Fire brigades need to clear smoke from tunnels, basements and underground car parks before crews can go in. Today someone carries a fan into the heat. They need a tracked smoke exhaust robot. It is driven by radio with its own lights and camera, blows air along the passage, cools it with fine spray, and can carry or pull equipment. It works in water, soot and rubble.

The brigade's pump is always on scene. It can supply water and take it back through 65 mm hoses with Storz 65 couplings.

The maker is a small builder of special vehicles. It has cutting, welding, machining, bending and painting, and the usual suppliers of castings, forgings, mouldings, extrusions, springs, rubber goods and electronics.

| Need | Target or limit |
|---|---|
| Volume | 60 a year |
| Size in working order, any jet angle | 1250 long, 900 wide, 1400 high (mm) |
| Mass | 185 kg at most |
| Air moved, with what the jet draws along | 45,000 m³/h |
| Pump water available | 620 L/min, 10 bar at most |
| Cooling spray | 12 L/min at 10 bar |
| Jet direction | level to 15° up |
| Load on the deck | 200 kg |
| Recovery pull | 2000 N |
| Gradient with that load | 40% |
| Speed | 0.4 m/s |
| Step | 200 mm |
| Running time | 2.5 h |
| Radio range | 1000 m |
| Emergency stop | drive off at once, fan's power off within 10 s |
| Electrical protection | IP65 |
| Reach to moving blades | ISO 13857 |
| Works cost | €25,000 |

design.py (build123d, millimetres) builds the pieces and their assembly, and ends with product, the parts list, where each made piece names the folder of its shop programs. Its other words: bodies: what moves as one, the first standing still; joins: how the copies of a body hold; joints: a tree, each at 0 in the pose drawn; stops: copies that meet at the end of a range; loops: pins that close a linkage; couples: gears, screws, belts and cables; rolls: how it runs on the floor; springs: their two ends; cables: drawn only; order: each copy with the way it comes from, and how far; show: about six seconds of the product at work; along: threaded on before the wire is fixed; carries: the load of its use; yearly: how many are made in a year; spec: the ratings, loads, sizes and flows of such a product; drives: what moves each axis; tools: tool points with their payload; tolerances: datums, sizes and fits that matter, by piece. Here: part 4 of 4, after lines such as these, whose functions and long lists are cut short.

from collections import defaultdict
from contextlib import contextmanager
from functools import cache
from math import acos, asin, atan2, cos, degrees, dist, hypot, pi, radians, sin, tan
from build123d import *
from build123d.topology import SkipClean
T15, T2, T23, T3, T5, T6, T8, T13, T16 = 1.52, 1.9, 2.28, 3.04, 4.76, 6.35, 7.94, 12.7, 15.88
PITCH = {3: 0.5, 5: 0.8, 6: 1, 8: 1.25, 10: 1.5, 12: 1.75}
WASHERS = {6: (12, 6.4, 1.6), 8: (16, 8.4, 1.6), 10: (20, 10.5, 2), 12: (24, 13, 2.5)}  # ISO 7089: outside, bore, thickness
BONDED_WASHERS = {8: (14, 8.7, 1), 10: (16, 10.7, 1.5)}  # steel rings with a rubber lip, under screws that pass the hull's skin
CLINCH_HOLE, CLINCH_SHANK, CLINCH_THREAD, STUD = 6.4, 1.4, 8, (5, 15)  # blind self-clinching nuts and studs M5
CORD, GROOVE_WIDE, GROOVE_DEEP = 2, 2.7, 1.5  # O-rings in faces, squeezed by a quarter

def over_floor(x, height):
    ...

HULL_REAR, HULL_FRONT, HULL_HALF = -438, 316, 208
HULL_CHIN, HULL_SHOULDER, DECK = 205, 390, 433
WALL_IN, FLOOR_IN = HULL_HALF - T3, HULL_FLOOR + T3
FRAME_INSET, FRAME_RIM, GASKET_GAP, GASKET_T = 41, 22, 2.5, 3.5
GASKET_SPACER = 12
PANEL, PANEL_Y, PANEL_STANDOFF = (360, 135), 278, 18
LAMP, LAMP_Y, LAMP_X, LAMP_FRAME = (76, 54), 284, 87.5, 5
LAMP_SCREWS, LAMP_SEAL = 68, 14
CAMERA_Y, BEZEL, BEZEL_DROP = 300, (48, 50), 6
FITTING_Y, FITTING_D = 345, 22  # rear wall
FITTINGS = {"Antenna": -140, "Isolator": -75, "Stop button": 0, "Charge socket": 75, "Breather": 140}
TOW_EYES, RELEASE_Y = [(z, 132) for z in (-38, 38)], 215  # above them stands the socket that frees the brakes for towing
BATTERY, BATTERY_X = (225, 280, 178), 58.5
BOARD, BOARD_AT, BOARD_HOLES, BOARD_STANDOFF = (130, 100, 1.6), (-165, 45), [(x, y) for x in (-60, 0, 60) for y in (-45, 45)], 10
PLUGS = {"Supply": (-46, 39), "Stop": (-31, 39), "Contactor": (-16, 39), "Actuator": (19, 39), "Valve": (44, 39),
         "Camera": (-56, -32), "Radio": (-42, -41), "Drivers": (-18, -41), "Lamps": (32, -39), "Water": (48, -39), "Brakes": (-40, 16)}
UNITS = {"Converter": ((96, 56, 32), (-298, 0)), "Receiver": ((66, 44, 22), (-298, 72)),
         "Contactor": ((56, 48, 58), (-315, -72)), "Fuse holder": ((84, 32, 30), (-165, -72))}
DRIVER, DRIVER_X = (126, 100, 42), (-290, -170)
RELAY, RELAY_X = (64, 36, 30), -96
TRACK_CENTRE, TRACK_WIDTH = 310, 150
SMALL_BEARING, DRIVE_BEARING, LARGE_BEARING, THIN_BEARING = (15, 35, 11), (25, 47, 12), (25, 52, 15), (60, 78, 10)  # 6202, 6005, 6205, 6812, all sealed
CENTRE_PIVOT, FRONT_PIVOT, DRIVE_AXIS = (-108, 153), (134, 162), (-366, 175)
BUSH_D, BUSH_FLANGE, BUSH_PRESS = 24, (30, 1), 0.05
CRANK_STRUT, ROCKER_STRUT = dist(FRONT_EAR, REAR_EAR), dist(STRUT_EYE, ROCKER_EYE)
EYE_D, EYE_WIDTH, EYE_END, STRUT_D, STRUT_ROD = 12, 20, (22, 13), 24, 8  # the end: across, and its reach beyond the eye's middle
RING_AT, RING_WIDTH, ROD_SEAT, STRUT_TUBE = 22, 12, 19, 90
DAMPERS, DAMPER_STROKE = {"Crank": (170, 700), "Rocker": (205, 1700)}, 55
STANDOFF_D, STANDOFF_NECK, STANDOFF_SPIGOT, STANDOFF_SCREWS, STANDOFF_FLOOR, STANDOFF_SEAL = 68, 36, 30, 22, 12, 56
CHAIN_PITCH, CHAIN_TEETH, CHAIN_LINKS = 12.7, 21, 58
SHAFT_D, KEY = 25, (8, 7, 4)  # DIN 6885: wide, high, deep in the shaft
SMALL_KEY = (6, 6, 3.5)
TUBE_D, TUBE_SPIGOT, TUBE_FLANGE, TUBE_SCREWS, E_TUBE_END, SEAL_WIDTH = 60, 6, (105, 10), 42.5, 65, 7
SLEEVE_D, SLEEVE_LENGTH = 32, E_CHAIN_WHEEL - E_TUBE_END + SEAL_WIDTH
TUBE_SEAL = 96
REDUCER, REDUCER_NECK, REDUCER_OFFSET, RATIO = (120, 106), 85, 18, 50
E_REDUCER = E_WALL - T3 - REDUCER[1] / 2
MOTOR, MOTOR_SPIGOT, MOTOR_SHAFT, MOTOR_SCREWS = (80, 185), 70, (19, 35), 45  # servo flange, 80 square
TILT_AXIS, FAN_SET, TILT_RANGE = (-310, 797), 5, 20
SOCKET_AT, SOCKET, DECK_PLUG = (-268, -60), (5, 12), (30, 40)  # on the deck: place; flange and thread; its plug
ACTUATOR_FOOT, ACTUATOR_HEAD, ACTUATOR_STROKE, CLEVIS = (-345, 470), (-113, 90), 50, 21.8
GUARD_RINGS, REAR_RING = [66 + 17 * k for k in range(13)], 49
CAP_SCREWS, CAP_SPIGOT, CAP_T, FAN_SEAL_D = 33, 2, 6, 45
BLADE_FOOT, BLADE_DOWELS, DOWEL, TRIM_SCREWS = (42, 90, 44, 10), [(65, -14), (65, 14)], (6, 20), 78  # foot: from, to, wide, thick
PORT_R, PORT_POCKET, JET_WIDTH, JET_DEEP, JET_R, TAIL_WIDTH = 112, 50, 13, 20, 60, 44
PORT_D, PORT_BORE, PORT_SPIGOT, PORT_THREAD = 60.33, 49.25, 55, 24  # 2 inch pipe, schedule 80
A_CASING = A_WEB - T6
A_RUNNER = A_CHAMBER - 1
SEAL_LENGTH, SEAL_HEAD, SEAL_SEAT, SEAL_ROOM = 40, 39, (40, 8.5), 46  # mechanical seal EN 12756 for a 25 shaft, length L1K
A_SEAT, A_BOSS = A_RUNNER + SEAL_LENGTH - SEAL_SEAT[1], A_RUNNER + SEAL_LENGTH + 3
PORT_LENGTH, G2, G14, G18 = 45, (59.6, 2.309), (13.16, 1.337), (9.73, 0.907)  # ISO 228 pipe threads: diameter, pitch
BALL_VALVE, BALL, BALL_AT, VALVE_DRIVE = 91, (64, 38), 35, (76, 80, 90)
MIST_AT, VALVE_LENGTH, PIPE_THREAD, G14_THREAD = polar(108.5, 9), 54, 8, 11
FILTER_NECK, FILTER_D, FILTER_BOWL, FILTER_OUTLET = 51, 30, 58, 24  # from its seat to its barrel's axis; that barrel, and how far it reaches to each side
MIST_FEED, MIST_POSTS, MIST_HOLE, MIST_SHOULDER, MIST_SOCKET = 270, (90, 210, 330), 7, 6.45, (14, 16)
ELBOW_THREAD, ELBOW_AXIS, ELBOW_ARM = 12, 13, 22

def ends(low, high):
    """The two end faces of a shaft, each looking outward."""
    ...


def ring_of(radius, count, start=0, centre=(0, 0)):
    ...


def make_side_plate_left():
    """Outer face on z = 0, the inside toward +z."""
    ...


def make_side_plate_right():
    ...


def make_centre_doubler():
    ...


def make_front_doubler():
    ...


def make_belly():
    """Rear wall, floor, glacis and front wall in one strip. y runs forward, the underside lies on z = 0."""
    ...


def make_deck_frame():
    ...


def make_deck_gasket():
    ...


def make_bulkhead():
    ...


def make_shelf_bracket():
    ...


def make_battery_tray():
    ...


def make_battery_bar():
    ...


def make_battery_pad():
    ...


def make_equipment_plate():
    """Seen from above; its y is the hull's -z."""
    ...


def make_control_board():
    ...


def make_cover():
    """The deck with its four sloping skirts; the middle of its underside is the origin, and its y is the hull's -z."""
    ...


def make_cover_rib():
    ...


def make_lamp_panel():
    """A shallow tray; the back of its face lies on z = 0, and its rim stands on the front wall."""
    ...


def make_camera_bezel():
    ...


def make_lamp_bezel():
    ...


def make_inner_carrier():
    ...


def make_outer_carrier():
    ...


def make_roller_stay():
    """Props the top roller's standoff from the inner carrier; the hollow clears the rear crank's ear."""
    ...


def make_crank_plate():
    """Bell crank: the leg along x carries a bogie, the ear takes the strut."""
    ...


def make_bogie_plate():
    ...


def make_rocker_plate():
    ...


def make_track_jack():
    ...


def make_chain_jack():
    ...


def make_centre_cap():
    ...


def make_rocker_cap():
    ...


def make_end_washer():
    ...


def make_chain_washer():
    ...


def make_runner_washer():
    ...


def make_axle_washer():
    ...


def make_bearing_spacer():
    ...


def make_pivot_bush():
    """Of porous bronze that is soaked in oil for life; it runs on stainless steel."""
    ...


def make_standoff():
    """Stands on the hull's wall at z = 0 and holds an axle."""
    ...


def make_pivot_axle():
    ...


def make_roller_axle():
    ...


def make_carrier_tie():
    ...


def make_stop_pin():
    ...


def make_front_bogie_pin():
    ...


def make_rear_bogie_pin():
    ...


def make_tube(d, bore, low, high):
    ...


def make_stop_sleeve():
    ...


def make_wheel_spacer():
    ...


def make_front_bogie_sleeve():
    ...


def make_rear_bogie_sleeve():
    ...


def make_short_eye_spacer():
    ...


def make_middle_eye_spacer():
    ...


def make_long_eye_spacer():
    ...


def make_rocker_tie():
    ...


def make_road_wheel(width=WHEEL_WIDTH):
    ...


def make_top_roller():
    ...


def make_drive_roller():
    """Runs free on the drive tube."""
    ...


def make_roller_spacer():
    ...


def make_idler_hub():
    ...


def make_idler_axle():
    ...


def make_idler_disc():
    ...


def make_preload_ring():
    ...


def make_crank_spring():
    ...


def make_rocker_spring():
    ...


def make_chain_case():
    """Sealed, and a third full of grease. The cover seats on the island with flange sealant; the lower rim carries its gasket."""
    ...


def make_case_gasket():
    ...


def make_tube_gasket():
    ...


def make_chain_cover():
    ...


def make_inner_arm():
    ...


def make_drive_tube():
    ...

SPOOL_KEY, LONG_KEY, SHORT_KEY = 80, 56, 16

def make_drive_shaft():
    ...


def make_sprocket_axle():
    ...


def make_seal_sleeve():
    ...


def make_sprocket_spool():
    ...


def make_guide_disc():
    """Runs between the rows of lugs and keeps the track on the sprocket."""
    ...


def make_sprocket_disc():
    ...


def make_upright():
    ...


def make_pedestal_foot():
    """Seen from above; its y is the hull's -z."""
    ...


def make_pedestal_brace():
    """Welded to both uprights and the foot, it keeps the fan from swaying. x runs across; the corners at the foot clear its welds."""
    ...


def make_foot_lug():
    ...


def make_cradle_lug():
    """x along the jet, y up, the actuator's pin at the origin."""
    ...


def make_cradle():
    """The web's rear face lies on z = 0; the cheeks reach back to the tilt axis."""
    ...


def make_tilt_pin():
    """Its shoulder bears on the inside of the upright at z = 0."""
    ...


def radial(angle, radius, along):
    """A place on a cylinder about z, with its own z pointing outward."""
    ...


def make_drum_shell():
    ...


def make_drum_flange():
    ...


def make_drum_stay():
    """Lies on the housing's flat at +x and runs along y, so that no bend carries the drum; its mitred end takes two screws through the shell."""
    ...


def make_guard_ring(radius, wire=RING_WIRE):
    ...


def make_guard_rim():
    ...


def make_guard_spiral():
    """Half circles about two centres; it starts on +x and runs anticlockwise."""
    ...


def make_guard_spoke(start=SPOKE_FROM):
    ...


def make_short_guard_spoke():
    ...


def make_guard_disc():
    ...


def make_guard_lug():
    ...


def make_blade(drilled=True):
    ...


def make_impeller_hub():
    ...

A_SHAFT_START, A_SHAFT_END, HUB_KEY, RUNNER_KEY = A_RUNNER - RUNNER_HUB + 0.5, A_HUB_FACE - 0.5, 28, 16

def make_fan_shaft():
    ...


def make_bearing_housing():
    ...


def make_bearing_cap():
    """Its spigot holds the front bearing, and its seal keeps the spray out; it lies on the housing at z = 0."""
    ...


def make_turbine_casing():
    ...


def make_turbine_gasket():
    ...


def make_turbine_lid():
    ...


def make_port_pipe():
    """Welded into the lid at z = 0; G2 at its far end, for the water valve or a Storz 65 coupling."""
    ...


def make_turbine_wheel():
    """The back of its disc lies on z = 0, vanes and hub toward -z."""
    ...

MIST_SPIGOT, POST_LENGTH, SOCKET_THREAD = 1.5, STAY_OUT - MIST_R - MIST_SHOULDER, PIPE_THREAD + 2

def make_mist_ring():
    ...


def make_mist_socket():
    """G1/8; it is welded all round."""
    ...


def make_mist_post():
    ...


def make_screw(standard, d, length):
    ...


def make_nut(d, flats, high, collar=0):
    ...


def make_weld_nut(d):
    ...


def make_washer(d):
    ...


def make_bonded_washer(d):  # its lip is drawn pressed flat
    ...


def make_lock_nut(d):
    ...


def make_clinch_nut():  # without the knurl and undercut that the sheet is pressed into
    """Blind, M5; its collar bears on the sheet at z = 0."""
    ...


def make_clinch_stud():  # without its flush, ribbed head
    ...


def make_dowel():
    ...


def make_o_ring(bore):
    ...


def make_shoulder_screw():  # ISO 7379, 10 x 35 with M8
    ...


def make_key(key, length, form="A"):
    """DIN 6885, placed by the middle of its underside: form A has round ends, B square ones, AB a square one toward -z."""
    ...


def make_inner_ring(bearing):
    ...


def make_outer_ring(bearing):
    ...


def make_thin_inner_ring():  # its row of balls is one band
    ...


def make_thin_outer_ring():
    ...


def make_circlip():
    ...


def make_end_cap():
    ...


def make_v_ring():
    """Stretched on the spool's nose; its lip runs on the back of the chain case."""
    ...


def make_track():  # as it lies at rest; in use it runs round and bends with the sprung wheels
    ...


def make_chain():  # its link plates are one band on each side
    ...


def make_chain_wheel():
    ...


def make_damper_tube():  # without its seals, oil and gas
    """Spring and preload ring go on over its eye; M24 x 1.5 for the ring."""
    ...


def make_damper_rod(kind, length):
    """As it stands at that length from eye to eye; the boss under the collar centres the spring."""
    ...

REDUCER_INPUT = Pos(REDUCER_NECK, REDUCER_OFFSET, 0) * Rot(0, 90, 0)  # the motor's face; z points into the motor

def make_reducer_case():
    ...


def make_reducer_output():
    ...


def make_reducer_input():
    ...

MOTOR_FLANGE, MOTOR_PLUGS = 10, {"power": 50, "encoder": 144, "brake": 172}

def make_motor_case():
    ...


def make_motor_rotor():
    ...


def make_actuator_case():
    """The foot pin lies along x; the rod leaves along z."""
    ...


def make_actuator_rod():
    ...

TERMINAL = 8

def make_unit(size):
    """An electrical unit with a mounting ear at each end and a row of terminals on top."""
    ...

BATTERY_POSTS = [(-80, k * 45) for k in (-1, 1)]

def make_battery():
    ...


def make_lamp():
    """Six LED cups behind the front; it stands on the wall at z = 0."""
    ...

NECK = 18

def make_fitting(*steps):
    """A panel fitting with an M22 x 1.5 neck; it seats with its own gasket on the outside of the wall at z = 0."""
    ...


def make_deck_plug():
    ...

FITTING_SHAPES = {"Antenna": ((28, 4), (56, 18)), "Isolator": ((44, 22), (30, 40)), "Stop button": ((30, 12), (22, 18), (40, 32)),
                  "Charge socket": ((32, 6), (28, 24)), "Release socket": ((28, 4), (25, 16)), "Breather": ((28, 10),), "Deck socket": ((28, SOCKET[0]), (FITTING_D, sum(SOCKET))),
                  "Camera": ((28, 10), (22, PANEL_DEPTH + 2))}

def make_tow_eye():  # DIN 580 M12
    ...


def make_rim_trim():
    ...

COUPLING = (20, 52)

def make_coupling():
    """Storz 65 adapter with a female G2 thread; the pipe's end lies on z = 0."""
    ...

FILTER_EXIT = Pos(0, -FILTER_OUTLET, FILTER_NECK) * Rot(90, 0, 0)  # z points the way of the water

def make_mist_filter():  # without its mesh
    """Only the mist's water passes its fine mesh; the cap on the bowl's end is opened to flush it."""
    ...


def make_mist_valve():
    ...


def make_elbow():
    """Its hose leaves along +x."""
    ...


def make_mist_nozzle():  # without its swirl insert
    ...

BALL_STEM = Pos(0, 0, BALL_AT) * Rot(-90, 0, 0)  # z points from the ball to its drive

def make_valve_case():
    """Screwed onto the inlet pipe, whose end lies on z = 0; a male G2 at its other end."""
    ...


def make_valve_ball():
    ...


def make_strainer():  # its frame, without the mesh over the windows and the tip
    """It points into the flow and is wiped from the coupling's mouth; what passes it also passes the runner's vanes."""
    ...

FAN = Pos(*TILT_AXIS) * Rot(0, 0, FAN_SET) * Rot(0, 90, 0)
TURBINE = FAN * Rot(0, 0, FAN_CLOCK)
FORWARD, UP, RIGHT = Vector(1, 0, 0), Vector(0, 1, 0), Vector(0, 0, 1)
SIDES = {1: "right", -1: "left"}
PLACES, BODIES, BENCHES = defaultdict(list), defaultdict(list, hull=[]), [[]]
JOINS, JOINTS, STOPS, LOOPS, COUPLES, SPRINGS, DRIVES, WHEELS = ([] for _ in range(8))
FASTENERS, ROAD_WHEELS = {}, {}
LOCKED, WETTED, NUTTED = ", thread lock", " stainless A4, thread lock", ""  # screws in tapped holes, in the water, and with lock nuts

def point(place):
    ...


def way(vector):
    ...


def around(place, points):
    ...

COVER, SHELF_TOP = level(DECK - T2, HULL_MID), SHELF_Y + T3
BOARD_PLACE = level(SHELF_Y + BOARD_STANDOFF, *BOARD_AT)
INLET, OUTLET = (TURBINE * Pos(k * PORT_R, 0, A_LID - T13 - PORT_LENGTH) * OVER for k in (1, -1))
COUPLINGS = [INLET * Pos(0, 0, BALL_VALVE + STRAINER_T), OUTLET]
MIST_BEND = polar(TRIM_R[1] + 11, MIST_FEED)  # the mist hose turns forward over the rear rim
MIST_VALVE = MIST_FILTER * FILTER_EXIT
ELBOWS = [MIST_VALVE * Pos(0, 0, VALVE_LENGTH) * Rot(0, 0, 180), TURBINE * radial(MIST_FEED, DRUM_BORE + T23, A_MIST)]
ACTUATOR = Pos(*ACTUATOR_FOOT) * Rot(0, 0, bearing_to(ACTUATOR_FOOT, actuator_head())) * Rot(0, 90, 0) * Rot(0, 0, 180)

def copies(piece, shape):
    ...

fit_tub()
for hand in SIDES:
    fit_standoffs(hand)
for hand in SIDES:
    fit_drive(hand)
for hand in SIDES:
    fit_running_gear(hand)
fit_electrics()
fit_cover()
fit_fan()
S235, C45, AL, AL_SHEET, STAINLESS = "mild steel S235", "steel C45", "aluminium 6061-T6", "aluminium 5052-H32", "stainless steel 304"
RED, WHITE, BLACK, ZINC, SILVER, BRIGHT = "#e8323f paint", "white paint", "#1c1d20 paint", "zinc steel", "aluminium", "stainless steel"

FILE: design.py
MADE = {
    (S235, RED): ["Belly", "Side plate right", "Side plate left", "Centre doubler", "Front doubler", "Bulkhead", "Shelf bracket", "Battery tray", "Deck frame",
                  "Cover", "Cover rib", "Lamp panel", "Camera bezel", "Lamp bezel", "Upright", "Pedestal foot", "Pedestal brace", "Foot lug", "Cradle", "Cradle lug"],
    (S235, ZINC): ["Battery bar", "Equipment plate", "Chain jack", "Chain washer"],
    (S235, "black paint"): ["Centre cap", "End washer"],
    (AL, WHITE): ["Inner carrier", "Outer carrier", "Crank plate", "Bogie plate", "Rocker plate", "Rocker cap", "Chain case", "Chain cover", "Inner arm"],
    (AL, BLACK): ["Road wheel", "Top roller", "Drive roller", "Roller spacer", "Track jack", "Idler disc", "Idler hub", "Sprocket disc", "Guide disc", "Sprocket spool", "Drive tube",
                  "Standoff", "Roller stay"],
    (AL, SILVER): ["Carrier tie", "Rocker tie", "Bearing housing", "Bearing cap", "Turbine casing", "Turbine lid", "Port pipe", "Turbine wheel", "Impeller hub", "Drum stay"],
    (AL, "#d02820 anodised aluminium"): ["Preload ring"],
    (AL_SHEET, "#aab4c0 paint"): ["Drum shell", "Drum flange"],
    ("aluminium A356", "#d8583c paint"): ["Blade"],
    (C45, ZINC): ["Roller axle", "Idler axle", "Drive shaft", "Sprocket axle", "Short eye spacer", "Middle eye spacer", "Long eye spacer"],
    ("stainless steel 303", BRIGHT): ["Stop pin", "Front bogie pin", "Rear bogie pin", "Wheel spacer", "Front bogie sleeve", "Rear bogie sleeve", "Seal sleeve",
                                      "Fan shaft", "Tilt pin"],
    ("stainless steel 420", BRIGHT): ["Pivot axle"],
    (STAINLESS, BRIGHT): ["Axle washer", "Runner washer", "Bearing spacer", "Mist ring", "Mist socket", "Mist post"],
    (S235, WHITE): ["Guard rim", "Guard spoke", "Short guard spoke", "Guard lug", "Guard disc", "Guard spiral", *(f"Guard ring {2 * r}" for r in (REAR_RING, *GUARD_RINGS))],
    ("spring steel", ZINC): ["Crank spring", "Rocker spring"],
    ("sintered bronze", "bronze"): ["Pivot bush"],
    ("TPU", "black plastic"): ["Stop sleeve"],
    ("foam", "black rubber"): ["Deck gasket", "Battery pad", "Case gasket", "Tube gasket"],
    ("rubber EPDM", "black rubber"): ["Turbine gasket"],
    ("FR4", "green plastic"): ["Control board"],
}


def thread(male, d, pitch, start, end):
    return {"male": male, "d": d, "pitch": pitch, "from": list(start), "to": list(end)}


def on_axis(male, size, start, end):
    return [thread(male, *size, (0, 0, start), (0, 0, end))]


def tapped_holes(d, places, depth):
    return [thread(False, d, PITCH[d], place.position, (place * Pos(0, 0, -depth)).position) for place in places]


def bought(name, material, finish, grams=None, threads=None):
    return {key: value for key, value in dict(bought=name, material=material, finish=finish, grams=grams, threads=threads).items() if value}


M22, M24 = (FITTING_D, 1.5), (STRUT_D, 1.5)
NECK_THREAD = on_axis(True, M22, 0, -NECK)
REDUCER_NAME = "hypoid gearbox reducer size 050, 50:1, 130 N m, hollow shaft 25"
MOTOR_NAME = "brushless servo motor 80 flange, 48 V 1000 W 3000 rpm 3.2 N m, with encoder and 4 N m brake"
ACTUATOR_NAME = f"linear actuator 24 V 60 W, 2000 N, stroke {ACTUATOR_STROKE}, self-locking screw, with potentiometer, end switches and overload cut-off at 4 A, IP66"
SEAL_NAME = "mechanical seal EN 12756, shaft 25, length L1K 40, carbon on ceramic, 16 bar"
VALVE_NAME = "motorised ball valve G2, bore 38, 16 bar, actuator 24 V 10 W 20 N m, shuts by itself in 8 s without power, IP67"
REDUCER_THREADS = tapped_holes(8, [p for face in ends(-REDUCER[1] / 2, REDUCER[1] / 2) for p in around(face, ring_of(TUBE_SCREWS, 4, 45))], 18)
REDUCER_THREADS += tapped_holes(6, around(REDUCER_INPUT, ring_of(MOTOR_SCREWS, 4, 45)), 14)
PIECES = {name: {"folder": name.lower().replace(" ", "_"), "material": material, "finish": finish} for (material, finish), names in MADE.items() for name in names}
for piece, threads in {"Preload ring": on_axis(False, M24, 0, RING_WIDTH + 4),
                       "Mist socket": on_axis(False, G18, MIST_SOCKET[1], MIST_SOCKET[1] - SOCKET_THREAD),
                       "Port pipe": on_axis(True, G2, PORT_LENGTH, PORT_LENGTH - PORT_THREAD)}.items():
    PIECES[piece]["threads"] = threads
PIECES.update({piece: {"bought": size, "finish": ZINC if piece.startswith(("Hexagon", "Lock", "Pan", "Countersunk")) else "#303236 zinc steel"} for piece, size in FASTENERS.items()})
PIECES[f"Button screw M8x20{WETTED}"].update(material="stainless steel 316", finish=BRIGHT)
PIECES.update({f"Bearing {number} {ring} ring": {"bought": f"BEARING {number}"} for number in (6202, 6005, 6205) for ring in ("inner", "outer")})
PIECES.update({f"Key {size}": bought(f"parallel key DIN 6885 A {size}", "steel C45", "steel") for size in (f"8x7x{length}" for length in (SPOOL_KEY, LONG_KEY, HUB_KEY))})
PIECES.update({f"Bearing 6812 {ring} ring": bought("ball bearing 6812-2RS, 60 x 78 x 10", "bearing steel 100Cr6", "steel", grams) for ring, grams in (("inner", 45), ("outer", 60))})
PIECES.update({f"Washer M{d}": {"bought": f"ISO7089 M{d}"} for d in WASHERS})
PIECES.update({f"Bonded washer M{d}": bought(f"bonded sealing washer M{d}, {bore} x {outside} x {thick}", "steel", ZINC) for d, (outside, bore, thick) in BONDED_WASHERS.items()})
PIECES.update({f"O-ring {bore}x{CORD}": {"bought": f"ORING {bore}x{CORD}", "material": "rubber EPDM"} for bore in (LAMP_SEAL, STANDOFF_SEAL, TUBE_SEAL)})
for kind, (length, rate) in DAMPERS.items():
    damper = f"sealed oil damper for a coil spring, eye to eye {length}, stroke {DAMPER_STROKE}, {rate} N s/m, bronze eyes, rod wiper, FKM seals"
    PIECES[f"{kind} damper tube"] = bought(damper, "steel", "black paint", 150, on_axis(True, M24, EYE_END[1] + 1, 48))
    PIECES[f"{kind} damper rod"] = bought(damper, "steel", "chrome", 150)
PIECES.update({
    "Key 8x7x16": bought("parallel key DIN 6885 B 8x7x16", "steel C45", "steel"),
    "Key 6x6x16": bought("parallel key DIN 6885 AB 6x6x16, A4", "stainless steel 316", BRIGHT),
    "Gasket spacer": bought("spacer 8.4 x 12 x 2.5", STAINLESS, BRIGHT),
    "Clinch stud": {"bought": f"STUD M{STUD[0]}x{STUD[1]}"},
    "Clinch nut": bought("blind self-clinching nut M5", "steel", ZINC, threads=on_axis(False, (5, PITCH[5]), -CLINCH_SHANK, CLINCH_THREAD - CLINCH_SHANK)),
    "Guard nut": bought("weld nut DIN 929 M6", S235, WHITE, threads=on_axis(False, (6, PITCH[6]), 0, 5)),
    "Nut M8": {"bought": "ISO4032 M8", "finish": ZINC},
    "Dowel": {"bought": f"ISO2338 {DOWEL[0]}x{DOWEL[1]}"},
    "Panel standoff": {"bought": f"STANDOFF M5x{PANEL_STANDOFF}"},
    "Board standoff": {"bought": f"STANDOFF M3x{BOARD_STANDOFF}"},
    "Weld nut": bought("weld nut DIN 929 M12", S235, RED, threads=on_axis(False, (12, PITCH[12]), 0, 10)),
    "Panel nut": bought("lock nut M22 x 1.5", STAINLESS, BRIGHT, threads=on_axis(False, M22, 0, 5)),
    "Shoulder screw": bought("shoulder screw ISO 7379 10 x 35", "steel", ZINC, threads=on_axis(True, (8, PITCH[8]), -35, -48)),
    "Tow eye": bought("eye bolt DIN 580 M12", "steel", ZINC, threads=on_axis(True, (12, PITCH[12]), 0, -20)),
    "Track": bought("endless rubber track 150 x 61 x 40, flame retardant, steel cords", "rubber CR", "#2b2d30 rubber", 11000),
    "Chain": bought(f"heavy roller chain 428H, 12.7 mm pitch, breaks at 23 kN, {CHAIN_LINKS} links, endless riveted", "steel", "blackened steel", 590),
    "Chain wheel": bought(f"chain wheel 08B-1, {CHAIN_TEETH} teeth, hardened, bore 25 with two keyways", "steel", "blackened steel"),
    "Circlip": {**bought("circlip DIN 472 52 x 2", "spring steel", "blackened steel"), "flexible": True},
    "Shaft seal": bought("double lip shaft seal 32 x 52 x 7", "rubber NBR", "black rubber"),
    "Fan seal": bought("double lip shaft seal 32 x 45 x 7", "rubber NBR", "black rubber"),
    "V-ring": bought("V-ring seal V-38A", "rubber NBR", "black rubber"),
    "End cap": bought("sealing end cap EC 42 x 7", "rubber NBR", "black rubber"),
    "Water seal seat": bought(SEAL_NAME, "stainless steel 316", BRIGHT, 25),
    "Water seal sleeve": bought(SEAL_NAME, "stainless steel 316", BRIGHT, 85),
    "Water valve case": bought(VALVE_NAME, "stainless steel 316", BRIGHT, 2200, on_axis(False, G2, -COUPLING[0], 0) + on_axis(True, G2, BALL_VALVE, BALL_VALVE - PORT_THREAD)),
    "Water valve ball": bought(VALVE_NAME, "stainless steel 316", BRIGHT, 400),
    "Strainer": bought("conical inlet strainer for a G2 coupling, woven 3 mm mesh, 69% open", "stainless steel 316", BRIGHT, 30),
    "Mist nozzle": bought("hollow cone atomising nozzle G1/8, 80 degrees, 2.5 L/min at 10 bar", "stainless steel 316", BRIGHT, threads=on_axis(True, G18, 0, -PIPE_THREAD)),
    "Elbow": bought("swivel elbow G1/8 for a braided hose, 16 bar", "stainless steel 316", BRIGHT, threads=on_axis(True, G18, 0, -ELBOW_THREAD)),
    "Rim trim": bought("edge trim clip with steel core, 10 x 13, joined to a ring", "rubber EPDM", "#35373b rubber", 280),
    "Reducer case": bought(REDUCER_NAME, "aluminium", "#6d7f95 paint", 2300, REDUCER_THREADS),
    "Reducer output": bought(REDUCER_NAME, "steel", "steel", 1500),
    "Reducer input": bought(REDUCER_NAME, "steel", "steel", 120),
    "Motor case": bought(MOTOR_NAME, "aluminium", "black paint", 3100),
    "Motor rotor": bought(MOTOR_NAME, "steel", "steel", 1200),
    "Actuator case": bought(ACTUATOR_NAME, "aluminium", "dark grey paint", 1400),
    "Actuator rod": bought(ACTUATOR_NAME, STAINLESS, BRIGHT, 300),
    "Battery": bought("LiFePO4 battery 48 V 40 Ah with protection board (BMS), thermistor and two handles", "steel", "#24508c paint", 18000),
    "Servo driver": bought("servo driver 48 V 30 A, 60 A peak, RS-485, with a switched brake output from its 24 V input", "aluminium", "black paint", 700),
    "Converter": bought("DC converter 48 V to 24 V 20 A, fused", "aluminium", "aluminium", 330),
    "Receiver": bought("radio receiver and video link 24 V, 1000 m, serial output", "aluminium", "black paint", 120),
    "Contactor": bought("DC contactor 48 V 150 A with precharge, coil 24 V", "PA6-GF30", "black plastic", 400),
    "Fuse holder": bought("fuse holder with fuses 100 A and 25 A, 80 V", "PA6-GF30", "black plastic", 120),
    "Lamp": bought("LED lamp 24 V 18 W, IP67", "aluminium", "#e4e9f0 plastic", 130),
    "Camera": bought("bullet camera 24 V, M22, IP68", "aluminium", "black paint", 60, NECK_THREAD),
    "Antenna": bought("flat puck antenna, M22 bulkhead, IP67", "PA6", "black plastic", 60, NECK_THREAD),
    "Isolator": bought("battery isolator switch 48 V 100 A, IP67", "PA6-GF30", "black plastic", 150, NECK_THREAD),
    "Stop button": bought("emergency stop button 22 mm, break contact 24 V 6 A, IP67", "PA6-GF30", "red plastic", 60, NECK_THREAD),
    "Charge socket": bought("charging socket 58 V 20 A with cap and fuse, IP67", "PA6-GF30", "black plastic", 50, NECK_THREAD),
    "Release socket": bought("panel socket M22 with cap, 2 poles 24 V 5 A, IP67", "PA6-GF30", "black plastic", 30, NECK_THREAD),
    "Brake relay": bought("relay module, coil 24 V, four change-over contacts 6 A, with a 2 A fuse and varistors", "PA6-GF30", "black plastic", 80),
    "Breather": bought("breather vent with membrane M22, IP67", "PA6", "black plastic", 15, NECK_THREAD),
    "Deck socket": bought("panel socket M22, 12 poles 5 A, IP68", STAINLESS, BRIGHT, 50, NECK_THREAD + on_axis(True, M22, SOCKET[0], sum(SOCKET))),
    "Deck plug": bought("screw plug M22, 12 poles 5 A, with a gland for three cables, IP68", STAINLESS, BRIGHT, 80, on_axis(False, M22, 0, SOCKET[1] + 1)),
    "Hose coupling": bought("Storz 65 hose coupling, female G2, with seal, 16 bar", "aluminium", "aluminium", 480, on_axis(False, G2, -COUPLING[0], 0)),
    "Mist filter": bought("angle strainer G1/4, 0.5 mm mesh of 30 cm2, with flush cap, 16 bar", "stainless steel 316", BRIGHT, 260,
                          on_axis(True, G14, 0, -G14_THREAD) + [thread(False, *G14, FILTER_EXIT.position, (FILTER_EXIT * Pos(0, 0, -G14_THREAD - 2)).position)]),
    "Mist valve": bought("solenoid valve 24 V 8 W, G1/4 to G1/8, 16 bar, IP67", "stainless steel 316", BRIGHT, 250,
                         on_axis(True, G14, 0, -G14_THREAD) + on_axis(False, G18, VALVE_LENGTH, VALVE_LENGTH - ELBOW_THREAD - 1)),
})


# Wiring and hoses

def cable(d, finish, *corners, body="hull", carried=0):
    """A run through corners that are rounded to 3.2 diameters; the last ones, so many as are carried, move with the body."""
    corners, through = [Vector(c.position if isinstance(c, Location) else c) for c in corners], []
    legs = [(b - a).normalized() for a, b in zip(corners, corners[1:])]
    for k, corner in enumerate(corners):
        on, before, after = body if k >= len(corners) - carried else "hull", legs[max(k - 1, 0)], legs[min(k, len(legs) - 1)]
        back = 3.2 * d * tan(radians(before.get_angle(after)) / 2)
        for spot, heading in [(corner - before * back, before), (corner + after * back, after)][:1 + (back > 0.1)]:
            through.append([on, point(tuple(spot)), way(heading)])
    return {"d": d, "finish": finish, "through": through}


def terminal(unit, along, lift=0):
    (_, _, high), (x, z) = UNITS[unit]
    return Vector(x + along, SHELF_TOP + high + TERMINAL + lift, z)


def driver_terminal(k, z):
    return Vector(DRIVER_X[k], FLOOR_IN + DRIVER[2] + TERMINAL, z)


def plug(name, along=0):
    return (BOARD_PLACE * Pos(PLUGS[name][0] + along, PLUGS[name][1], BOARD[2])).position


def fitting_end(name, aside=0):
    return Vector(HULL_REAR + NECK + 8, FITTING_Y, FITTINGS[name] + aside)


def at_height(spot, y):
    return Vector(spot.X, y, spot.Z)


def arch(start, y, end):
    return [start, at_height(start, y), at_height(end, y), end]


def from_wall(start, out, y, end):
    return [start, *arch(start + FORWARD * out, y, end)]


def relay_terminal(z):
    return Vector(RELAY_X, FLOOR_IN + RELAY[2] + TERMINAL, z)


def motor_plug(side, name, aside=0):
    return Vector(DRIVE_AXIS[0] + REDUCER_NECK + MOTOR_PLUGS[name] + aside, DRIVE_AXIS[1] + REDUCER_OFFSET, side * (TRACK_CENTRE + E_REDUCER - MOTOR[0] / 2 - 10))


def to_motor(start, socket, z):
    """Up to the height of a motor's plug, over to its line at z, and along that into it."""
    return [start, at_height(start, socket.Y), Vector(socket.X, socket.Y, z), socket]


def phase(k, side, number):
    z = side * (8 + 7 * number)
    return cable(5.5, "orange plastic", *to_motor(driver_terminal(k, z), motor_plug(side, "power", -side * 7 * number), z))


def beside_battery(start, z, low, y, end):
    """From the front wall through the bulkheads' side windows, so that nothing lies over the battery."""
    return [start, start - FORWARD * 26, (225, low, z), (-115, low, z), (-115, y, z), at_height(end, y), end]


def hose(k, *trail):
    x, z = trail[-1]
    on_floor = [(*over_floor(x + dx, HOSE_D / 2), z) for dx in (0, -120)]
    bend, mouth = (INLET, OUTLET)[k] * Pos(0, 0, 232), COUPLINGS[k] * Pos(0, 0, COUPLING[1] - COUPLING[0])
    return cable(HOSE_D, "#e9e6df fabric", *on_floor[::-1], *trail[-2::-1], bend, mouth, body="fan", carried=2)


HOSE_D, UNDER_SHELF, BESIDE_SHELF, WINDOW_Y = 65, 262, 135, 252
PLUS, MINUS, SHEATH = "red plastic", "black plastic", "black rubber"
POST_PLUS, POST_MINUS = (Vector(BATTERY_X + x, FLOOR_IN + T2 + BATTERY[2] + 12, z) for x, z in BATTERY_POSTS)
UNDER_DECK, OVER_DECK = ([Vector(x, y, z) for x, z in ring_of(4, 3, 0, SOCKET_AT)] for y in (DECK - NECK - 8, DECK + SOCKET[0] + DECK_PLUG[1]))
VALVE_GLAND = INLET * BALL_STEM * Pos(0, 0, 50 + VALVE_DRIVE[1])
HOSE_TAILS = [elbow * radial(0, ELBOW_ARM, ELBOW_AXIS) for elbow in ELBOWS]
COIL = MIST_VALVE * Pos(48, 0, VALVE_LENGTH / 2)
MOUTHS = [coupling * Pos(0, 0, COUPLING[1] - COUPLING[0] - 5) for coupling in COUPLINGS]
ACTUATOR_SOCKET = (ACTUATOR * Pos(-22, 0, 41)).position

# 48 V, 100 A: battery, 100 A fuse, isolator, contactor, both servo drivers (30 A each, 60 A peak), in 16 mm2 cores; minus runs straight back.
# 58 V, 20 A: charging socket to the 25 A fuse and the battery's minus, 4 mm2.
# 24 V, 20 A: converter, fed behind the isolator, to the control board (7 A in use, 10 A fuse); 5 V, 0.1 A is made on the board.
# Each load outside the hull has a quick fuse of its own on the board, so that a fault there leaves radio, contactor and brakes alive.
# Track motors: three single cores of 6 mm2 (50 A each) from each servo driver, which is set to 24 A, and 47 A for 3 s; each encoder in a 6 mm cable.
# Servo drivers: RS-485 from the board's Drivers plug; 24 V for the brakes (2 x 0.5 A, 2 A fuse) from its Brakes plug, which each driver switches.
# Brakes: each in a cable of its own, through the rest contacts of the brake relay. 24 V from outside on the release socket pulls that relay in,
# which parts both brakes from the drivers and frees them: a dead robot then rolls and is towed, at 0.5 m/s at most. Unplugged, they close again.
# Stop button: on the Stop plug. It breaks the 24 V of the contactor's coil, the brakes, the tilt relays and the water valve.
# Contactor coil (0.3 A), lamps (1.5 A, 3 A fuse), mist valve (0.35 A, 1 A fuse), water valve (0.4 A, 1 A fuse): a low-side switch, a plug and a cable each.
# Tilt actuator (2.5 A, 5 A fuse) and its potentiometer: two reversing relays and an analogue input on the Actuator plug, one five-core cable.
# The cables of actuator and both valves pass the deck in one plug and socket.
# Receiver (0.3 A, 1 A fuse): 24 V and serial line on the Radio plug; the antenna and the camera's video line are plugged into it.
# Camera (0.1 A, 0.5 A fuse): 24 V from the Camera plug.
# No two plugs on the board are alike. JST VH (10 A): Supply 2 poles, Lamps 4, Actuator 5; JST NV (10 A): Stop 2;
# JST XA (3 A): Brakes 2, Valve 3, Water 4, Contactor 5; JST XH (3 A): Camera 2, Drivers 3, Radio 4.
# Impeller: driven by water from the upper hose, which returns by the lower one. The water valve opens only on command, and shuts by itself
# at the stop button, the isolator or a loss of radio; the pump's pressure, 10 bar at most, sets the speed.
# The runs are tied into looms, and the valves' cables to the uprights; ties, plugs' shells and the service loop under the cover are left out
CABLES = [
    cable(8, PLUS, *arch(POST_PLUS, 365, terminal("Fuse holder", 30))),
    cable(8, PLUS, terminal("Fuse holder", -30, 4), (-235, 339, -112), (-345, FITTING_Y, -112), fitting_end("Isolator", -4) + FORWARD * 27, fitting_end("Isolator", -4)),
    cable(8, PLUS, fitting_end("Isolator", 4), fitting_end("Isolator", 4) + FORWARD * 27, terminal("Contactor", -42, 4), terminal("Contactor", -15, 4)),
    cable(8, PLUS, terminal("Contactor", 15, 4), terminal("Contactor", 15, 4) - RIGHT * 63, (DRIVER_X[0], UNDER_SHELF, -BESIDE_SHELF),
          at_height(driver_terminal(0, -40), UNDER_SHELF), driver_terminal(0, -40)),
    cable(8, MINUS, POST_MINUS, at_height(POST_MINUS, 350), (-90, 350, BESIDE_SHELF), (DRIVER_X[0], 350, BESIDE_SHELF), (DRIVER_X[0], UNDER_SHELF, BESIDE_SHELF),
          at_height(driver_terminal(0, 40), UNDER_SHELF), driver_terminal(0, 40)),
    *(cable(8, colour, *arch(driver_terminal(0, z), 225, driver_terminal(1, z))) for colour, z in ((PLUS, -51), (MINUS, 51))),
    cable(4, PLUS, terminal("Contactor", -21, 2), at_height(terminal("Converter", -38), 365), terminal("Converter", -38)),
    cable(4, MINUS, *arch(POST_MINUS + FORWARD * 7, 384, terminal("Converter", -24))),
    cable(4, PLUS, *from_wall(fitting_end("Charge socket", -3), 32, 391, terminal("Fuse holder", -18))),
    cable(4, MINUS, *from_wall(fitting_end("Charge socket", 3), 32, 391, POST_MINUS + RIGHT * 7)),
    cable(6, SHEATH, *arch(terminal("Converter", 34), 360, plug("Supply"))),
    cable(4, SHEATH, *from_wall(fitting_end("Stop button"), 36, 376, plug("Stop"))),
    cable(4, SHEATH, *arch(terminal("Contactor", 0), 383, plug("Contactor"))),
    cable(5, SHEATH, *arch(terminal("Receiver", 20), 350, plug("Radio"))),
    cable(3, SHEATH, fitting_end("Antenna"), fitting_end("Antenna") + FORWARD * 20, (-392, 385, FITTINGS["Antenna"]), (-392, 385, 60),
          at_height(terminal("Receiver", -20), 385), terminal("Receiver", -20)),
    *(cable(4, SHEATH, *beside_battery(Vector(HULL_FRONT - NECK - 8, CAMERA_Y, k * 3), k * 177, WINDOW_Y - 14, y, end))
      for k, y, end in ((1, 367, terminal("Receiver", 0)), (-1, 399, plug("Camera")))),
    *(cable(5, SHEATH, *beside_battery(Vector(HULL_FRONT - 12, LAMP_Y, k * LAMP_X), k * 167, WINDOW_Y, 338, plug("Lamps", -4 * k))) for k in (-1, 1)),
    cable(4, SHEATH, *arch(plug("Drivers"), 335, plug("Drivers") + RIGHT * 32)[:3], at_height(plug("Drivers") + RIGHT * 32, UNDER_SHELF),
          at_height(driver_terminal(1, 20), UNDER_SHELF), driver_terminal(1, 20)),
    cable(4, SHEATH, *arch(plug("Brakes"), 340, plug("Brakes") + RIGHT * 89)[:3], at_height(plug("Brakes") + RIGHT * 89, UNDER_SHELF + 10),
          at_height(driver_terminal(1, -20), UNDER_SHELF + 10), driver_terminal(1, -20)),

    *(cable(4, SHEATH, *arch(driver_terminal(1, z), 225, driver_terminal(0, z))) for z in (-28, 28)),
    *(phase(k, side, number) for k, side in enumerate(SIDES) for number in (-1, 0, 1)),
    cable(6, "green plastic", *arch(driver_terminal(0, -7), 240, motor_plug(1, "encoder") - RIGHT * 36), motor_plug(1, "encoder")),
    cable(6, "green plastic", *to_motor(driver_terminal(1, 7), motor_plug(-1, "encoder"), -12)),
    *(cable(4, SHEATH, *arch(driver_terminal(k, side * -14), RELEASE_Y, relay_terminal(side * -14))) for k, side in enumerate(SIDES)),
    *(cable(4, SHEATH, *to_motor(relay_terminal(side * 22), motor_plug(side, "brake"), side * 72)) for side in SIDES),
    cable(5, SHEATH, (HULL_REAR + NECK + 8, RELEASE_Y, 0), at_height(relay_terminal(0), RELEASE_Y), relay_terminal(0)),
    *(cable(6, SHEATH, *arch(plug(name), y, end)) for (name, y), end in zip((("Actuator", 364), ("Valve", 372), ("Water", 380)), UNDER_DECK)),
    cable(6, SHEATH, OVER_DECK[2], at_height(OVER_DECK[2], ACTUATOR_SOCKET.Y), ACTUATOR_SOCKET - RIGHT * 38, ACTUATOR_SOCKET, body="actuator", carried=2),
    cable(6, SHEATH, OVER_DECK[1], at_height(OVER_DECK[1], 498), (OVER_DECK[1].X, 498, 125), (*TILT_AXIS, 125),
          FAN * Pos(-125, 148, 0), COIL * Pos(32, 0, 0), COIL, body="fan", carried=3),
    cable(6, SHEATH, OVER_DECK[0], at_height(OVER_DECK[0], 498), (OVER_DECK[0].X, 498, -125), (*TILT_AXIS, -125),
          FAN * Pos(125, 148, 0), VALVE_GLAND * Pos(0, 0, 32), VALVE_GLAND, body="fan", carried=3),
    cable(10, BRIGHT, HOSE_TAILS[0], HOSE_TAILS[0] * Pos(0, 0, 35), *(TURBINE * Pos(*MIST_BEND, a) for a in (A_CASING + FILTER_NECK, 200)),
          HOSE_TAILS[1] * Pos(0, 0, 30), HOSE_TAILS[1], body="fan", carried=6),  # braided hose from the mist valve to the ring
    hose(0, (-1060, 490, 90), (-1315, 290, 150), (-1715, 50, 245), (-2100, 330)),
    hose(1, (-800, 275, -40), (-1000, 155, -40), (-1460, 25, -190), (-2100, -500)),  # both run on to the pump; cut short here
]


if __name__ == "__main__":
    assembly = Compound(children=[
        *copies("Belly", make_belly()),  # Belly
        *copies("Clinch nut", make_clinch_nut()),  # Clinch nut
        *copies("Clinch stud", make_clinch_stud()),  # Clinch stud
        *copies("Panel standoff", make_tube(7.1, 5, 0, PANEL_STANDOFF)),  # Panel standoff
        *copies("Battery tray", make_battery_tray()),  # Battery tray
        *copies("Shelf bracket", make_shelf_bracket()),  # Shelf bracket
        *copies("Bulkhead", make_bulkhead()),  # Bulkhead
        *copies("Side plate right", make_side_plate_right()),  # Side plate right
        *copies("Front doubler", make_front_doubler()),  # Front doubler
        *copies("Centre doubler", make_centre_doubler()),  # Centre doubler
        *copies("Side plate left", make_side_plate_left()),  # Side plate left
        *copies("Deck frame", make_deck_frame()),  # Deck frame
        *copies("Weld nut", make_weld_nut(12)),  # Weld nut
        *copies("Standoff", make_standoff()),  # Standoff
        *copies("O-ring 56x2", make_o_ring(STANDOFF_SEAL)),  # O-ring 56x2
        *copies("Pivot axle", make_pivot_axle()),  # Pivot axle
        *copies("Bonded washer M10", make_bonded_washer(10)),  # Bonded washer M10
        *copies("Cap screw M10x35, thread lock", make_screw("ISO4762", 10, 35)),  # Cap screw M10x35, thread lock
        *copies("Cap screw M8x25, thread lock", make_screw("ISO4762", 8, 25)),  # Cap screw M8x25, thread lock
        *copies("Roller axle", make_roller_axle()),  # Roller axle
        *copies("Cap screw M8x16, thread lock", make_screw("ISO4762", 8, 16)),  # Cap screw M8x16, thread lock
        *copies("Reducer case", make_reducer_case()),  # Reducer case
        *copies("Reducer output", make_reducer_output()),  # Reducer output
        *copies("Reducer input", make_reducer_input()),  # Reducer input
        *copies("Motor case", make_motor_case()),  # Motor case
        *copies("Motor rotor", make_motor_rotor()),  # Motor rotor
        *copies("Cap screw M6x20, thread lock", make_screw("ISO4762", 6, 20)),  # Cap screw M6x20, thread lock
        *copies("Drive tube", make_drive_tube()),  # Drive tube
        *copies("O-ring 96x2", make_o_ring(TUBE_SEAL)),  # O-ring 96x2
        *copies("Drive shaft", make_drive_shaft()),  # Drive shaft
        *copies("Bearing 6205 inner ring", make_inner_ring(LARGE_BEARING)),  # Bearing 6205 inner ring
        *copies("Bearing 6205 outer ring", make_outer_ring(LARGE_BEARING)),  # Bearing 6205 outer ring
        *copies("Bearing 6005 inner ring", make_inner_ring(DRIVE_BEARING)),  # Bearing 6005 inner ring
        *copies("Bearing 6005 outer ring", make_outer_ring(DRIVE_BEARING)),  # Bearing 6005 outer ring
        *copies("Bearing spacer", make_bearing_spacer()),  # Bearing spacer
        *copies("Seal sleeve", make_seal_sleeve()),  # Seal sleeve
        *copies("Shaft seal", make_tube(LARGE_BEARING[1], SLEEVE_D, 0, SEAL_WIDTH)),  # Shaft seal
        *copies("Key 8x7x56", make_key(KEY, LONG_KEY)),  # Key 8x7x56
        *copies("Bonded washer M8", make_bonded_washer(8)),  # Bonded washer M8
        *copies("Cap screw M8x30, thread lock", make_screw("ISO4762", 8, 30)),  # Cap screw M8x30, thread lock
        *copies("End washer", make_end_washer()),  # End washer
        *copies("Button screw M8x20, thread lock", make_screw("ISO7380", 8, 20)),  # Button screw M8x20, thread lock
        *copies("Inner carrier", make_inner_carrier()),  # Inner carrier
        *copies("Carrier tie", make_carrier_tie()),  # Carrier tie
        *copies("Chain jack", make_chain_jack()),  # Chain jack
        *copies("Button screw M8x25, thread lock", make_screw("ISO7380", 8, 25)),  # Button screw M8x25, thread lock
        *copies("Inner arm", make_inner_arm()),  # Inner arm
        *copies("Washer M8", make_washer(8)),  # Washer M8
        *copies("Hexagon bolt M8x45, thread lock", make_screw("ISO4017", 8, 45)),  # Hexagon bolt M8x45, thread lock
        *copies("Nut M8", make_nut(8, 13, 6.8)),  # Nut M8
        *copies("Hexagon bolt M8x60", make_screw("ISO4017", 8, 60)),  # Hexagon bolt M8x60
        *copies("Roller stay", make_roller_stay()),  # Roller stay
        *copies("Hexagon bolt M8x35, thread lock", make_screw("ISO4017", 8, 35)),  # Hexagon bolt M8x35, thread lock
        *copies("Top roller", make_top_roller()),  # Top roller
        *copies("Bearing 6202 inner ring", make_inner_ring(SMALL_BEARING)),  # Bearing 6202 inner ring
        *copies("Bearing 6202 outer ring", make_outer_ring(SMALL_BEARING)),  # Bearing 6202 outer ring
        *copies("Axle washer", make_axle_washer()),  # Axle washer
        *copies("Roller spacer", make_roller_spacer()),  # Roller spacer
        *copies("Drive roller", make_drive_roller()),  # Drive roller
        *copies("Bearing 6812 inner ring", make_thin_inner_ring()),  # Bearing 6812 inner ring
        *copies("Bearing 6812 outer ring", make_thin_outer_ring()),  # Bearing 6812 outer ring
        *copies("Stop pin", make_stop_pin()),  # Stop pin
        *copies("Stop sleeve", make_stop_sleeve()),  # Stop sleeve
        *copies("Sprocket axle", make_sprocket_axle()),  # Sprocket axle
        *copies("Key 8x7x80", make_key(KEY, SPOOL_KEY)),  # Key 8x7x80
        *copies("Sprocket spool", make_sprocket_spool()),  # Sprocket spool
        *copies("Guide disc", make_guide_disc()),  # Guide disc
        *copies("Sprocket disc", make_sprocket_disc()),  # Sprocket disc
        *copies("Button screw M6x30, thread lock", make_screw("ISO7380", 6, 30)),  # Button screw M6x30, thread lock
        *copies("V-ring", make_v_ring()),  # V-ring
        *copies("Crank plate", make_crank_plate()),  # Crank plate
        *copies("Button screw M8x75", make_screw("ISO7380", 8, 75)),  # Button screw M8x75
        *copies("Bogie plate", make_bogie_plate()),  # Bogie plate
        *copies("Button screw M8x60", make_screw("ISO7380", 8, 60)),  # Button screw M8x60
        *copies("Road wheel", make_road_wheel()),  # Road wheel
        *copies("Wheel spacer", make_wheel_spacer()),  # Wheel spacer
        *copies("Lock nut M8", make_lock_nut(8)),  # Lock nut M8
        *copies("Pivot bush", make_pivot_bush()),  # Pivot bush
        *copies("Front bogie sleeve", make_front_bogie_sleeve()),  # Front bogie sleeve
        *copies("Front bogie pin", make_front_bogie_pin()),  # Front bogie pin
        *copies("Crank damper tube", make_damper_tube()),  # Crank damper tube
        *copies("Crank damper rod", make_damper_rod("Crank", CRANK_STRUT)),  # Crank damper rod
        *copies("Preload ring", make_preload_ring()),  # Preload ring
        *copies("Crank spring", make_crank_spring()),  # Crank spring
        *copies("Short eye spacer", make_short_eye_spacer()),  # Short eye spacer
        *copies("Middle eye spacer", make_middle_eye_spacer()),  # Middle eye spacer
        *copies("Button screw M8x90", make_screw("ISO7380", 8, 90)),  # Button screw M8x90
        *copies("Rear bogie sleeve", make_rear_bogie_sleeve()),  # Rear bogie sleeve
        *copies("Rear bogie pin", make_rear_bogie_pin()),  # Rear bogie pin
        *copies("Rocker plate", make_rocker_plate()),  # Rocker plate
        *copies("Rocker tie", make_rocker_tie()),  # Rocker tie
        *copies("Track jack", make_track_jack()),  # Track jack
        *copies("Idler hub", make_idler_hub()),  # Idler hub
        *copies("Idler axle", make_idler_axle()),  # Idler axle
        *copies("Rocker spring", make_rocker_spring()),  # Rocker spring
        *copies("Rocker damper tube", make_damper_tube()),  # Rocker damper tube
        *copies("Rocker damper rod", make_damper_rod("Rocker", ROCKER_STRUT)),  # Rocker damper rod
        *copies("Long eye spacer", make_long_eye_spacer()),  # Long eye spacer
        *copies("Hexagon bolt M8x65", make_screw("ISO4017", 8, 65)),  # Hexagon bolt M8x65
        *copies("Outer carrier", make_outer_carrier()),  # Outer carrier
        *copies("Cap screw M8x110", make_screw("ISO4762", 8, 110)),  # Cap screw M8x110
        *copies("Centre cap", make_centre_cap()),  # Centre cap
        *copies("Button screw M10x25, thread lock", make_screw("ISO7380", 10, 25)),  # Button screw M10x25, thread lock
        *copies("Rocker cap", make_rocker_cap()),  # Rocker cap
        *copies("Tube gasket", make_tube_gasket()),  # Tube gasket
        *copies("Chain case", make_chain_case()),  # Chain case
        *copies("Chain wheel", make_chain_wheel()),  # Chain wheel
        *copies("Key 8x7x16", make_key(KEY, SHORT_KEY, "B")),  # Key 8x7x16
        *copies("Chain washer", make_chain_washer()),  # Chain washer
        *copies("Countersunk screw M8x20, thread lock", make_screw("ISO10642", 8, 20)),  # Countersunk screw M8x20, thread lock
        *copies("Chain", make_chain()),  # Chain
        *copies("Case gasket", make_case_gasket()),  # Case gasket
        *copies("Chain cover", make_chain_cover()),  # Chain cover
        *copies("Countersunk screw M6x16, thread lock", make_screw("ISO10642", 6, 16)),  # Countersunk screw M6x16, thread lock
        *copies("Countersunk screw M8x65, thread lock", make_screw("ISO10642", 8, 65)),  # Countersunk screw M8x65, thread lock
        *copies("End cap", make_end_cap()),  # End cap
        *copies("Track", make_track()),  # Track
        *copies("Idler disc", make_idler_disc()),  # Idler disc
        *copies("Tow eye", make_tow_eye()),  # Tow eye
        *copies("Lock nut M12", make_lock_nut(12)),  # Lock nut M12
        *copies("Servo driver", make_unit(DRIVER)),  # Servo driver
        *copies("Brake relay", make_unit(RELAY)),  # Brake relay
        *copies("Lock nut M5", make_lock_nut(5)),  # Lock nut M5
        *copies("Release socket", make_fitting(*FITTING_SHAPES["Release socket"])),  # Release socket
        *copies("Lamp", make_lamp()),  # Lamp
        *copies("O-ring 14x2", make_o_ring(LAMP_SEAL)),  # O-ring 14x2
        *copies("Button screw M5x10, thread lock", make_screw("ISO7380", 5, 10)),  # Button screw M5x10, thread lock
        *copies("Camera", make_fitting(*FITTING_SHAPES["Camera"])),  # Camera
        *copies("Panel nut", make_nut(FITTING_D, 27, 5)),  # Panel nut
        *copies("Lamp panel", make_lamp_panel()),  # Lamp panel
        *copies("Camera bezel", make_camera_bezel()),  # Camera bezel
        *copies("Lamp bezel", make_lamp_bezel()),  # Lamp bezel
        *copies("Antenna", make_fitting(*FITTING_SHAPES["Antenna"])),  # Antenna
        *copies("Isolator", make_fitting(*FITTING_SHAPES["Isolator"])),  # Isolator
        *copies("Stop button", make_fitting(*FITTING_SHAPES["Stop button"])),  # Stop button
        *copies("Charge socket", make_fitting(*FITTING_SHAPES["Charge socket"])),  # Charge socket
        *copies("Breather", make_fitting(*FITTING_SHAPES["Breather"])),  # Breather
        *copies("Equipment plate", make_equipment_plate()),  # Equipment plate
        *copies("Board standoff", make_tube(4.2, 3, 0, BOARD_STANDOFF)),  # Board standoff
        *copies("Control board", make_control_board()),  # Control board
        *copies("Pan screw M3x6, thread lock", make_screw("ISO7045", 3, 6)),  # Pan screw M3x6, thread lock
        *copies("Converter", make_unit(UNITS["Converter"][0])),  # Converter
        *copies("Receiver", make_unit(UNITS["Receiver"][0])),  # Receiver
        *copies("Contactor", make_unit(UNITS["Contactor"][0])),  # Contactor
        *copies("Fuse holder", make_unit(UNITS["Fuse holder"][0])),  # Fuse holder
        *copies("Battery", make_battery()),  # Battery
        *copies("Battery bar", make_battery_bar()),  # Battery bar
        *copies("Battery pad", make_battery_pad()),  # Battery pad
        *copies("Deck gasket", make_deck_gasket()),  # Deck gasket
        *copies("Washer M12", make_washer(12)),  # Washer M12
        *copies("Gasket spacer", make_tube(GASKET_SPACER, WASHERS[8][1], 0, GASKET_GAP)),  # Gasket spacer
        *copies("Cover", make_cover()),  # Cover
        *copies("Cover rib", make_cover_rib()),  # Cover rib
        *copies("Deck socket", make_fitting(*FITTING_SHAPES["Deck socket"])),  # Deck socket
        *copies("Hexagon bolt M8x16, thread lock", make_screw("ISO4017", 8, 16)),  # Hexagon bolt M8x16, thread lock
        *copies("Pedestal foot", make_pedestal_foot()),  # Pedestal foot
        *copies("Foot lug", make_foot_lug()),  # Foot lug
        *copies("Upright", make_upright()),  # Upright
        *copies("Pedestal brace", make_pedestal_brace()),  # Pedestal brace
        *copies("Hexagon bolt M12x30, thread lock", make_screw("ISO4017", 12, 30)),  # Hexagon bolt M12x30, thread lock
        *copies("Deck plug", make_deck_plug()),  # Deck plug
        *copies("Actuator case", make_actuator_case()),  # Actuator case
        *copies("Actuator rod", make_actuator_rod()),  # Actuator rod
        *copies("Shoulder screw", make_shoulder_screw()),  # Shoulder screw
        *copies("Cradle", make_cradle()),  # Cradle
        *copies("Cradle lug", make_cradle_lug()),  # Cradle lug
        *copies("Bearing housing", make_bearing_housing()),  # Bearing housing
        *copies("Fan shaft", make_fan_shaft()),  # Fan shaft
        *copies("Circlip", make_circlip()),  # Circlip
        *copies("Bearing cap", make_bearing_cap()),  # Bearing cap
        *copies("Cap screw M5x16, thread lock", make_screw("ISO4762", 5, 16)),  # Cap screw M5x16, thread lock
        *copies("Fan seal", make_tube(FAN_SEAL_D, SLEEVE_D, 0, SEAL_WIDTH)),  # Fan seal
        *copies("Turbine casing", make_turbine_casing()),  # Turbine casing
        *copies("Water seal seat", make_tube(SEAL_SEAT[0] + BUSH_PRESS, SHAFT_D + 2, 0, SEAL_SEAT[1])),  # Water seal seat
        *copies("Water seal sleeve", make_tube(SEAL_HEAD, SHAFT_D - BUSH_PRESS, 0, A_SEAT - A_RUNNER)),  # Water seal sleeve
        *copies("Turbine wheel", make_turbine_wheel()),  # Turbine wheel
        *copies("Key 6x6x16", make_key(SMALL_KEY, RUNNER_KEY, "AB")),  # Key 6x6x16
        *copies("Runner washer", make_runner_washer()),  # Runner washer
        *copies("Button screw M8x20 stainless A4, thread lock", make_screw("ISO7380", 8, 20)),  # Button screw M8x20 stainless A4, thread lock
        *copies("Turbine gasket", make_turbine_gasket()),  # Turbine gasket
        *copies("Turbine lid", make_turbine_lid()),  # Turbine lid
        *copies("Port pipe", make_port_pipe()),  # Port pipe
        *copies("Water valve case", make_valve_case()),  # Water valve case
        *copies("Water valve ball", make_valve_ball()),  # Water valve ball
        *copies("Strainer", make_strainer()),  # Strainer
        *copies("Hose coupling", make_coupling()),  # Hose coupling
        *copies("Mist filter", make_mist_filter()),  # Mist filter
        *copies("Mist valve", make_mist_valve()),  # Mist valve
        *copies("Elbow", make_elbow()),  # Elbow
        *copies("Guard rim", make_guard_rim()),  # Guard rim
        *copies("Guard spoke", make_guard_spoke()),  # Guard spoke
        *copies("Short guard spoke", make_short_guard_spoke()),  # Short guard spoke
        *copies("Guard ring 98", make_guard_ring(REAR_RING)),  # Guard ring 98
        *copies("Guard spiral", make_guard_spiral()),  # Guard spiral
        *copies("Guard lug", make_guard_lug()),  # Guard lug
        *copies("Guard nut", make_weld_nut(6)),  # Guard nut
        *copies("Drum stay", make_drum_stay()),  # Drum stay
        *copies("Drum shell", make_drum_shell()),  # Drum shell
        *copies("Drum flange", make_drum_flange()),  # Drum flange
        *copies("Washer M6", make_washer(6)),  # Washer M6
        *copies("Button screw M6x16, thread lock", make_screw("ISO7380", 6, 16)),  # Button screw M6x16, thread lock
        *copies("Impeller hub", make_impeller_hub()),  # Impeller hub
        *copies("Blade", make_blade()),  # Blade
        *copies("Cap screw M8x35", make_screw("ISO4762", 8, 35)),  # Cap screw M8x35
        *copies("Dowel", make_dowel()),  # Dowel
        *copies("Cap screw M6x12, thread lock", make_screw("ISO4762", 6, 12)),  # Cap screw M6x12, thread lock
        *copies("Key 8x7x28", make_key(KEY, HUB_KEY)),  # Key 8x7x28
        *copies("Mist ring", make_mist_ring()),  # Mist ring
        *copies("Mist socket", make_mist_socket()),  # Mist socket
        *copies("Mist post", make_mist_post()),  # Mist post
        *copies("Mist nozzle", make_mist_nozzle()),  # Mist nozzle
        *copies("Button screw M6x12, thread lock", make_screw("ISO7380", 6, 12)),  # Button screw M6x12, thread lock
        *copies("Guard ring 132", make_guard_ring(GUARD_RINGS[0])),  # Guard ring 132
        *copies("Guard ring 166", make_guard_ring(GUARD_RINGS[1])),  # Guard ring 166
        *copies("Guard ring 200", make_guard_ring(GUARD_RINGS[2])),  # Guard ring 200
        *copies("Guard ring 234", make_guard_ring(GUARD_RINGS[3])),  # Guard ring 234
        *copies("Guard ring 268", make_guard_ring(GUARD_RINGS[4])),  # Guard ring 268
        *copies("Guard ring 302", make_guard_ring(GUARD_RINGS[5])),  # Guard ring 302
        *copies("Guard ring 336", make_guard_ring(GUARD_RINGS[6])),  # Guard ring 336
        *copies("Guard ring 370", make_guard_ring(GUARD_RINGS[7])),  # Guard ring 370
        *copies("Guard ring 404", make_guard_ring(GUARD_RINGS[8])),  # Guard ring 404
        *copies("Guard ring 438", make_guard_ring(GUARD_RINGS[9])),  # Guard ring 438
        *copies("Guard ring 472", make_guard_ring(GUARD_RINGS[10])),  # Guard ring 472
        *copies("Guard ring 506", make_guard_ring(GUARD_RINGS[11])),  # Guard ring 506
        *copies("Guard ring 540", make_guard_ring(GUARD_RINGS[12])),  # Guard ring 540
        *copies("Guard disc", make_guard_disc()),  # Guard disc
        *copies("Rim trim", make_rim_trim()),  # Rim trim
        *copies("Tilt pin", make_tilt_pin()),  # Tilt pin
        *copies("Washer M10", make_washer(10)),  # Washer M10
        *copies("Button screw M10x20, thread lock", make_screw("ISO7380", 10, 20)),  # Button screw M10x20, thread lock
        *copies("Button screw M8x16, thread lock", make_screw("ISO7380", 8, 16)),  # Button screw M8x16, thread lock
    ])

product = {
    "name": "Tracked firefighting smoke exhaust robot",
    "yearly": 60,
    "pieces": PIECES,
    "bodies": dict(BODIES),
    "joins": JOINS,
    "joints": JOINTS,
    "stops": STOPS,
    "loops": LOOPS,
    "couples": COUPLES,
    "springs": SPRINGS,
    "drives": DRIVES,
    "tools": [{"on": "Cover-1", "at": point((BATTERY_X, DECK, 0)), "payload_kg": 200}],
    "rolls": {"along": [0, -1, 0], "wheels": WHEELS, "driven_by": "right sprocket"},  # the wheels run on the tracks, and both sprockets drive
    "cables": CABLES,
    "order": BENCHES[0],
    "tolerances": {"together": [["Impeller hub", "Blade"]]},  # the dowel holes are reamed with the blades bolted on
    "carries": [{"on": ["Cover-1"], "newtons": 2000}, {"on": ["Tow eye-1", "Tow eye-2"], "newtons": 2000, "way": [0, 1, 0]}],
    "show": [{"light": True, "seconds": 0.5},
             {"move": {"right drive": 260, "left drive": 260}, "seconds": 1.5},
             {"move": {"tilt": TILT_RANGE, "impeller": 720}, "seconds": 2},
             {"move": {"tilt": 8, "impeller": 2160}, "seconds": 1.5, "steady": True},
             {"move": {"water valve": 90, "impeller": 2520}, "seconds": 1}],
    # watts: the mean draw; rpm: motors and impeller; ip: the hull
    "spec": {"size": [780, 1100, 1150], "grams": 185000, "volts": 48, "watts": 600, "run_hours": 2.5, "ip": 65, "use": "vehicle, outdoor, wet", "rpm": 3000,
             "flows": [{"of": "water", "bar": 10, "in": point(MOUTHS[0]), "out": point(MOUTHS[1]), "open": {"water valve": 0}, "shut": {"water valve": 90}, "bore": JET_WIDTH - 1}],
             "mates": [["Port pipe-1", "G2"], ["Port pipe-2", "G2"]],
             "loads": [{"in": "Turbine casing-1", "bar": 10}]},
}
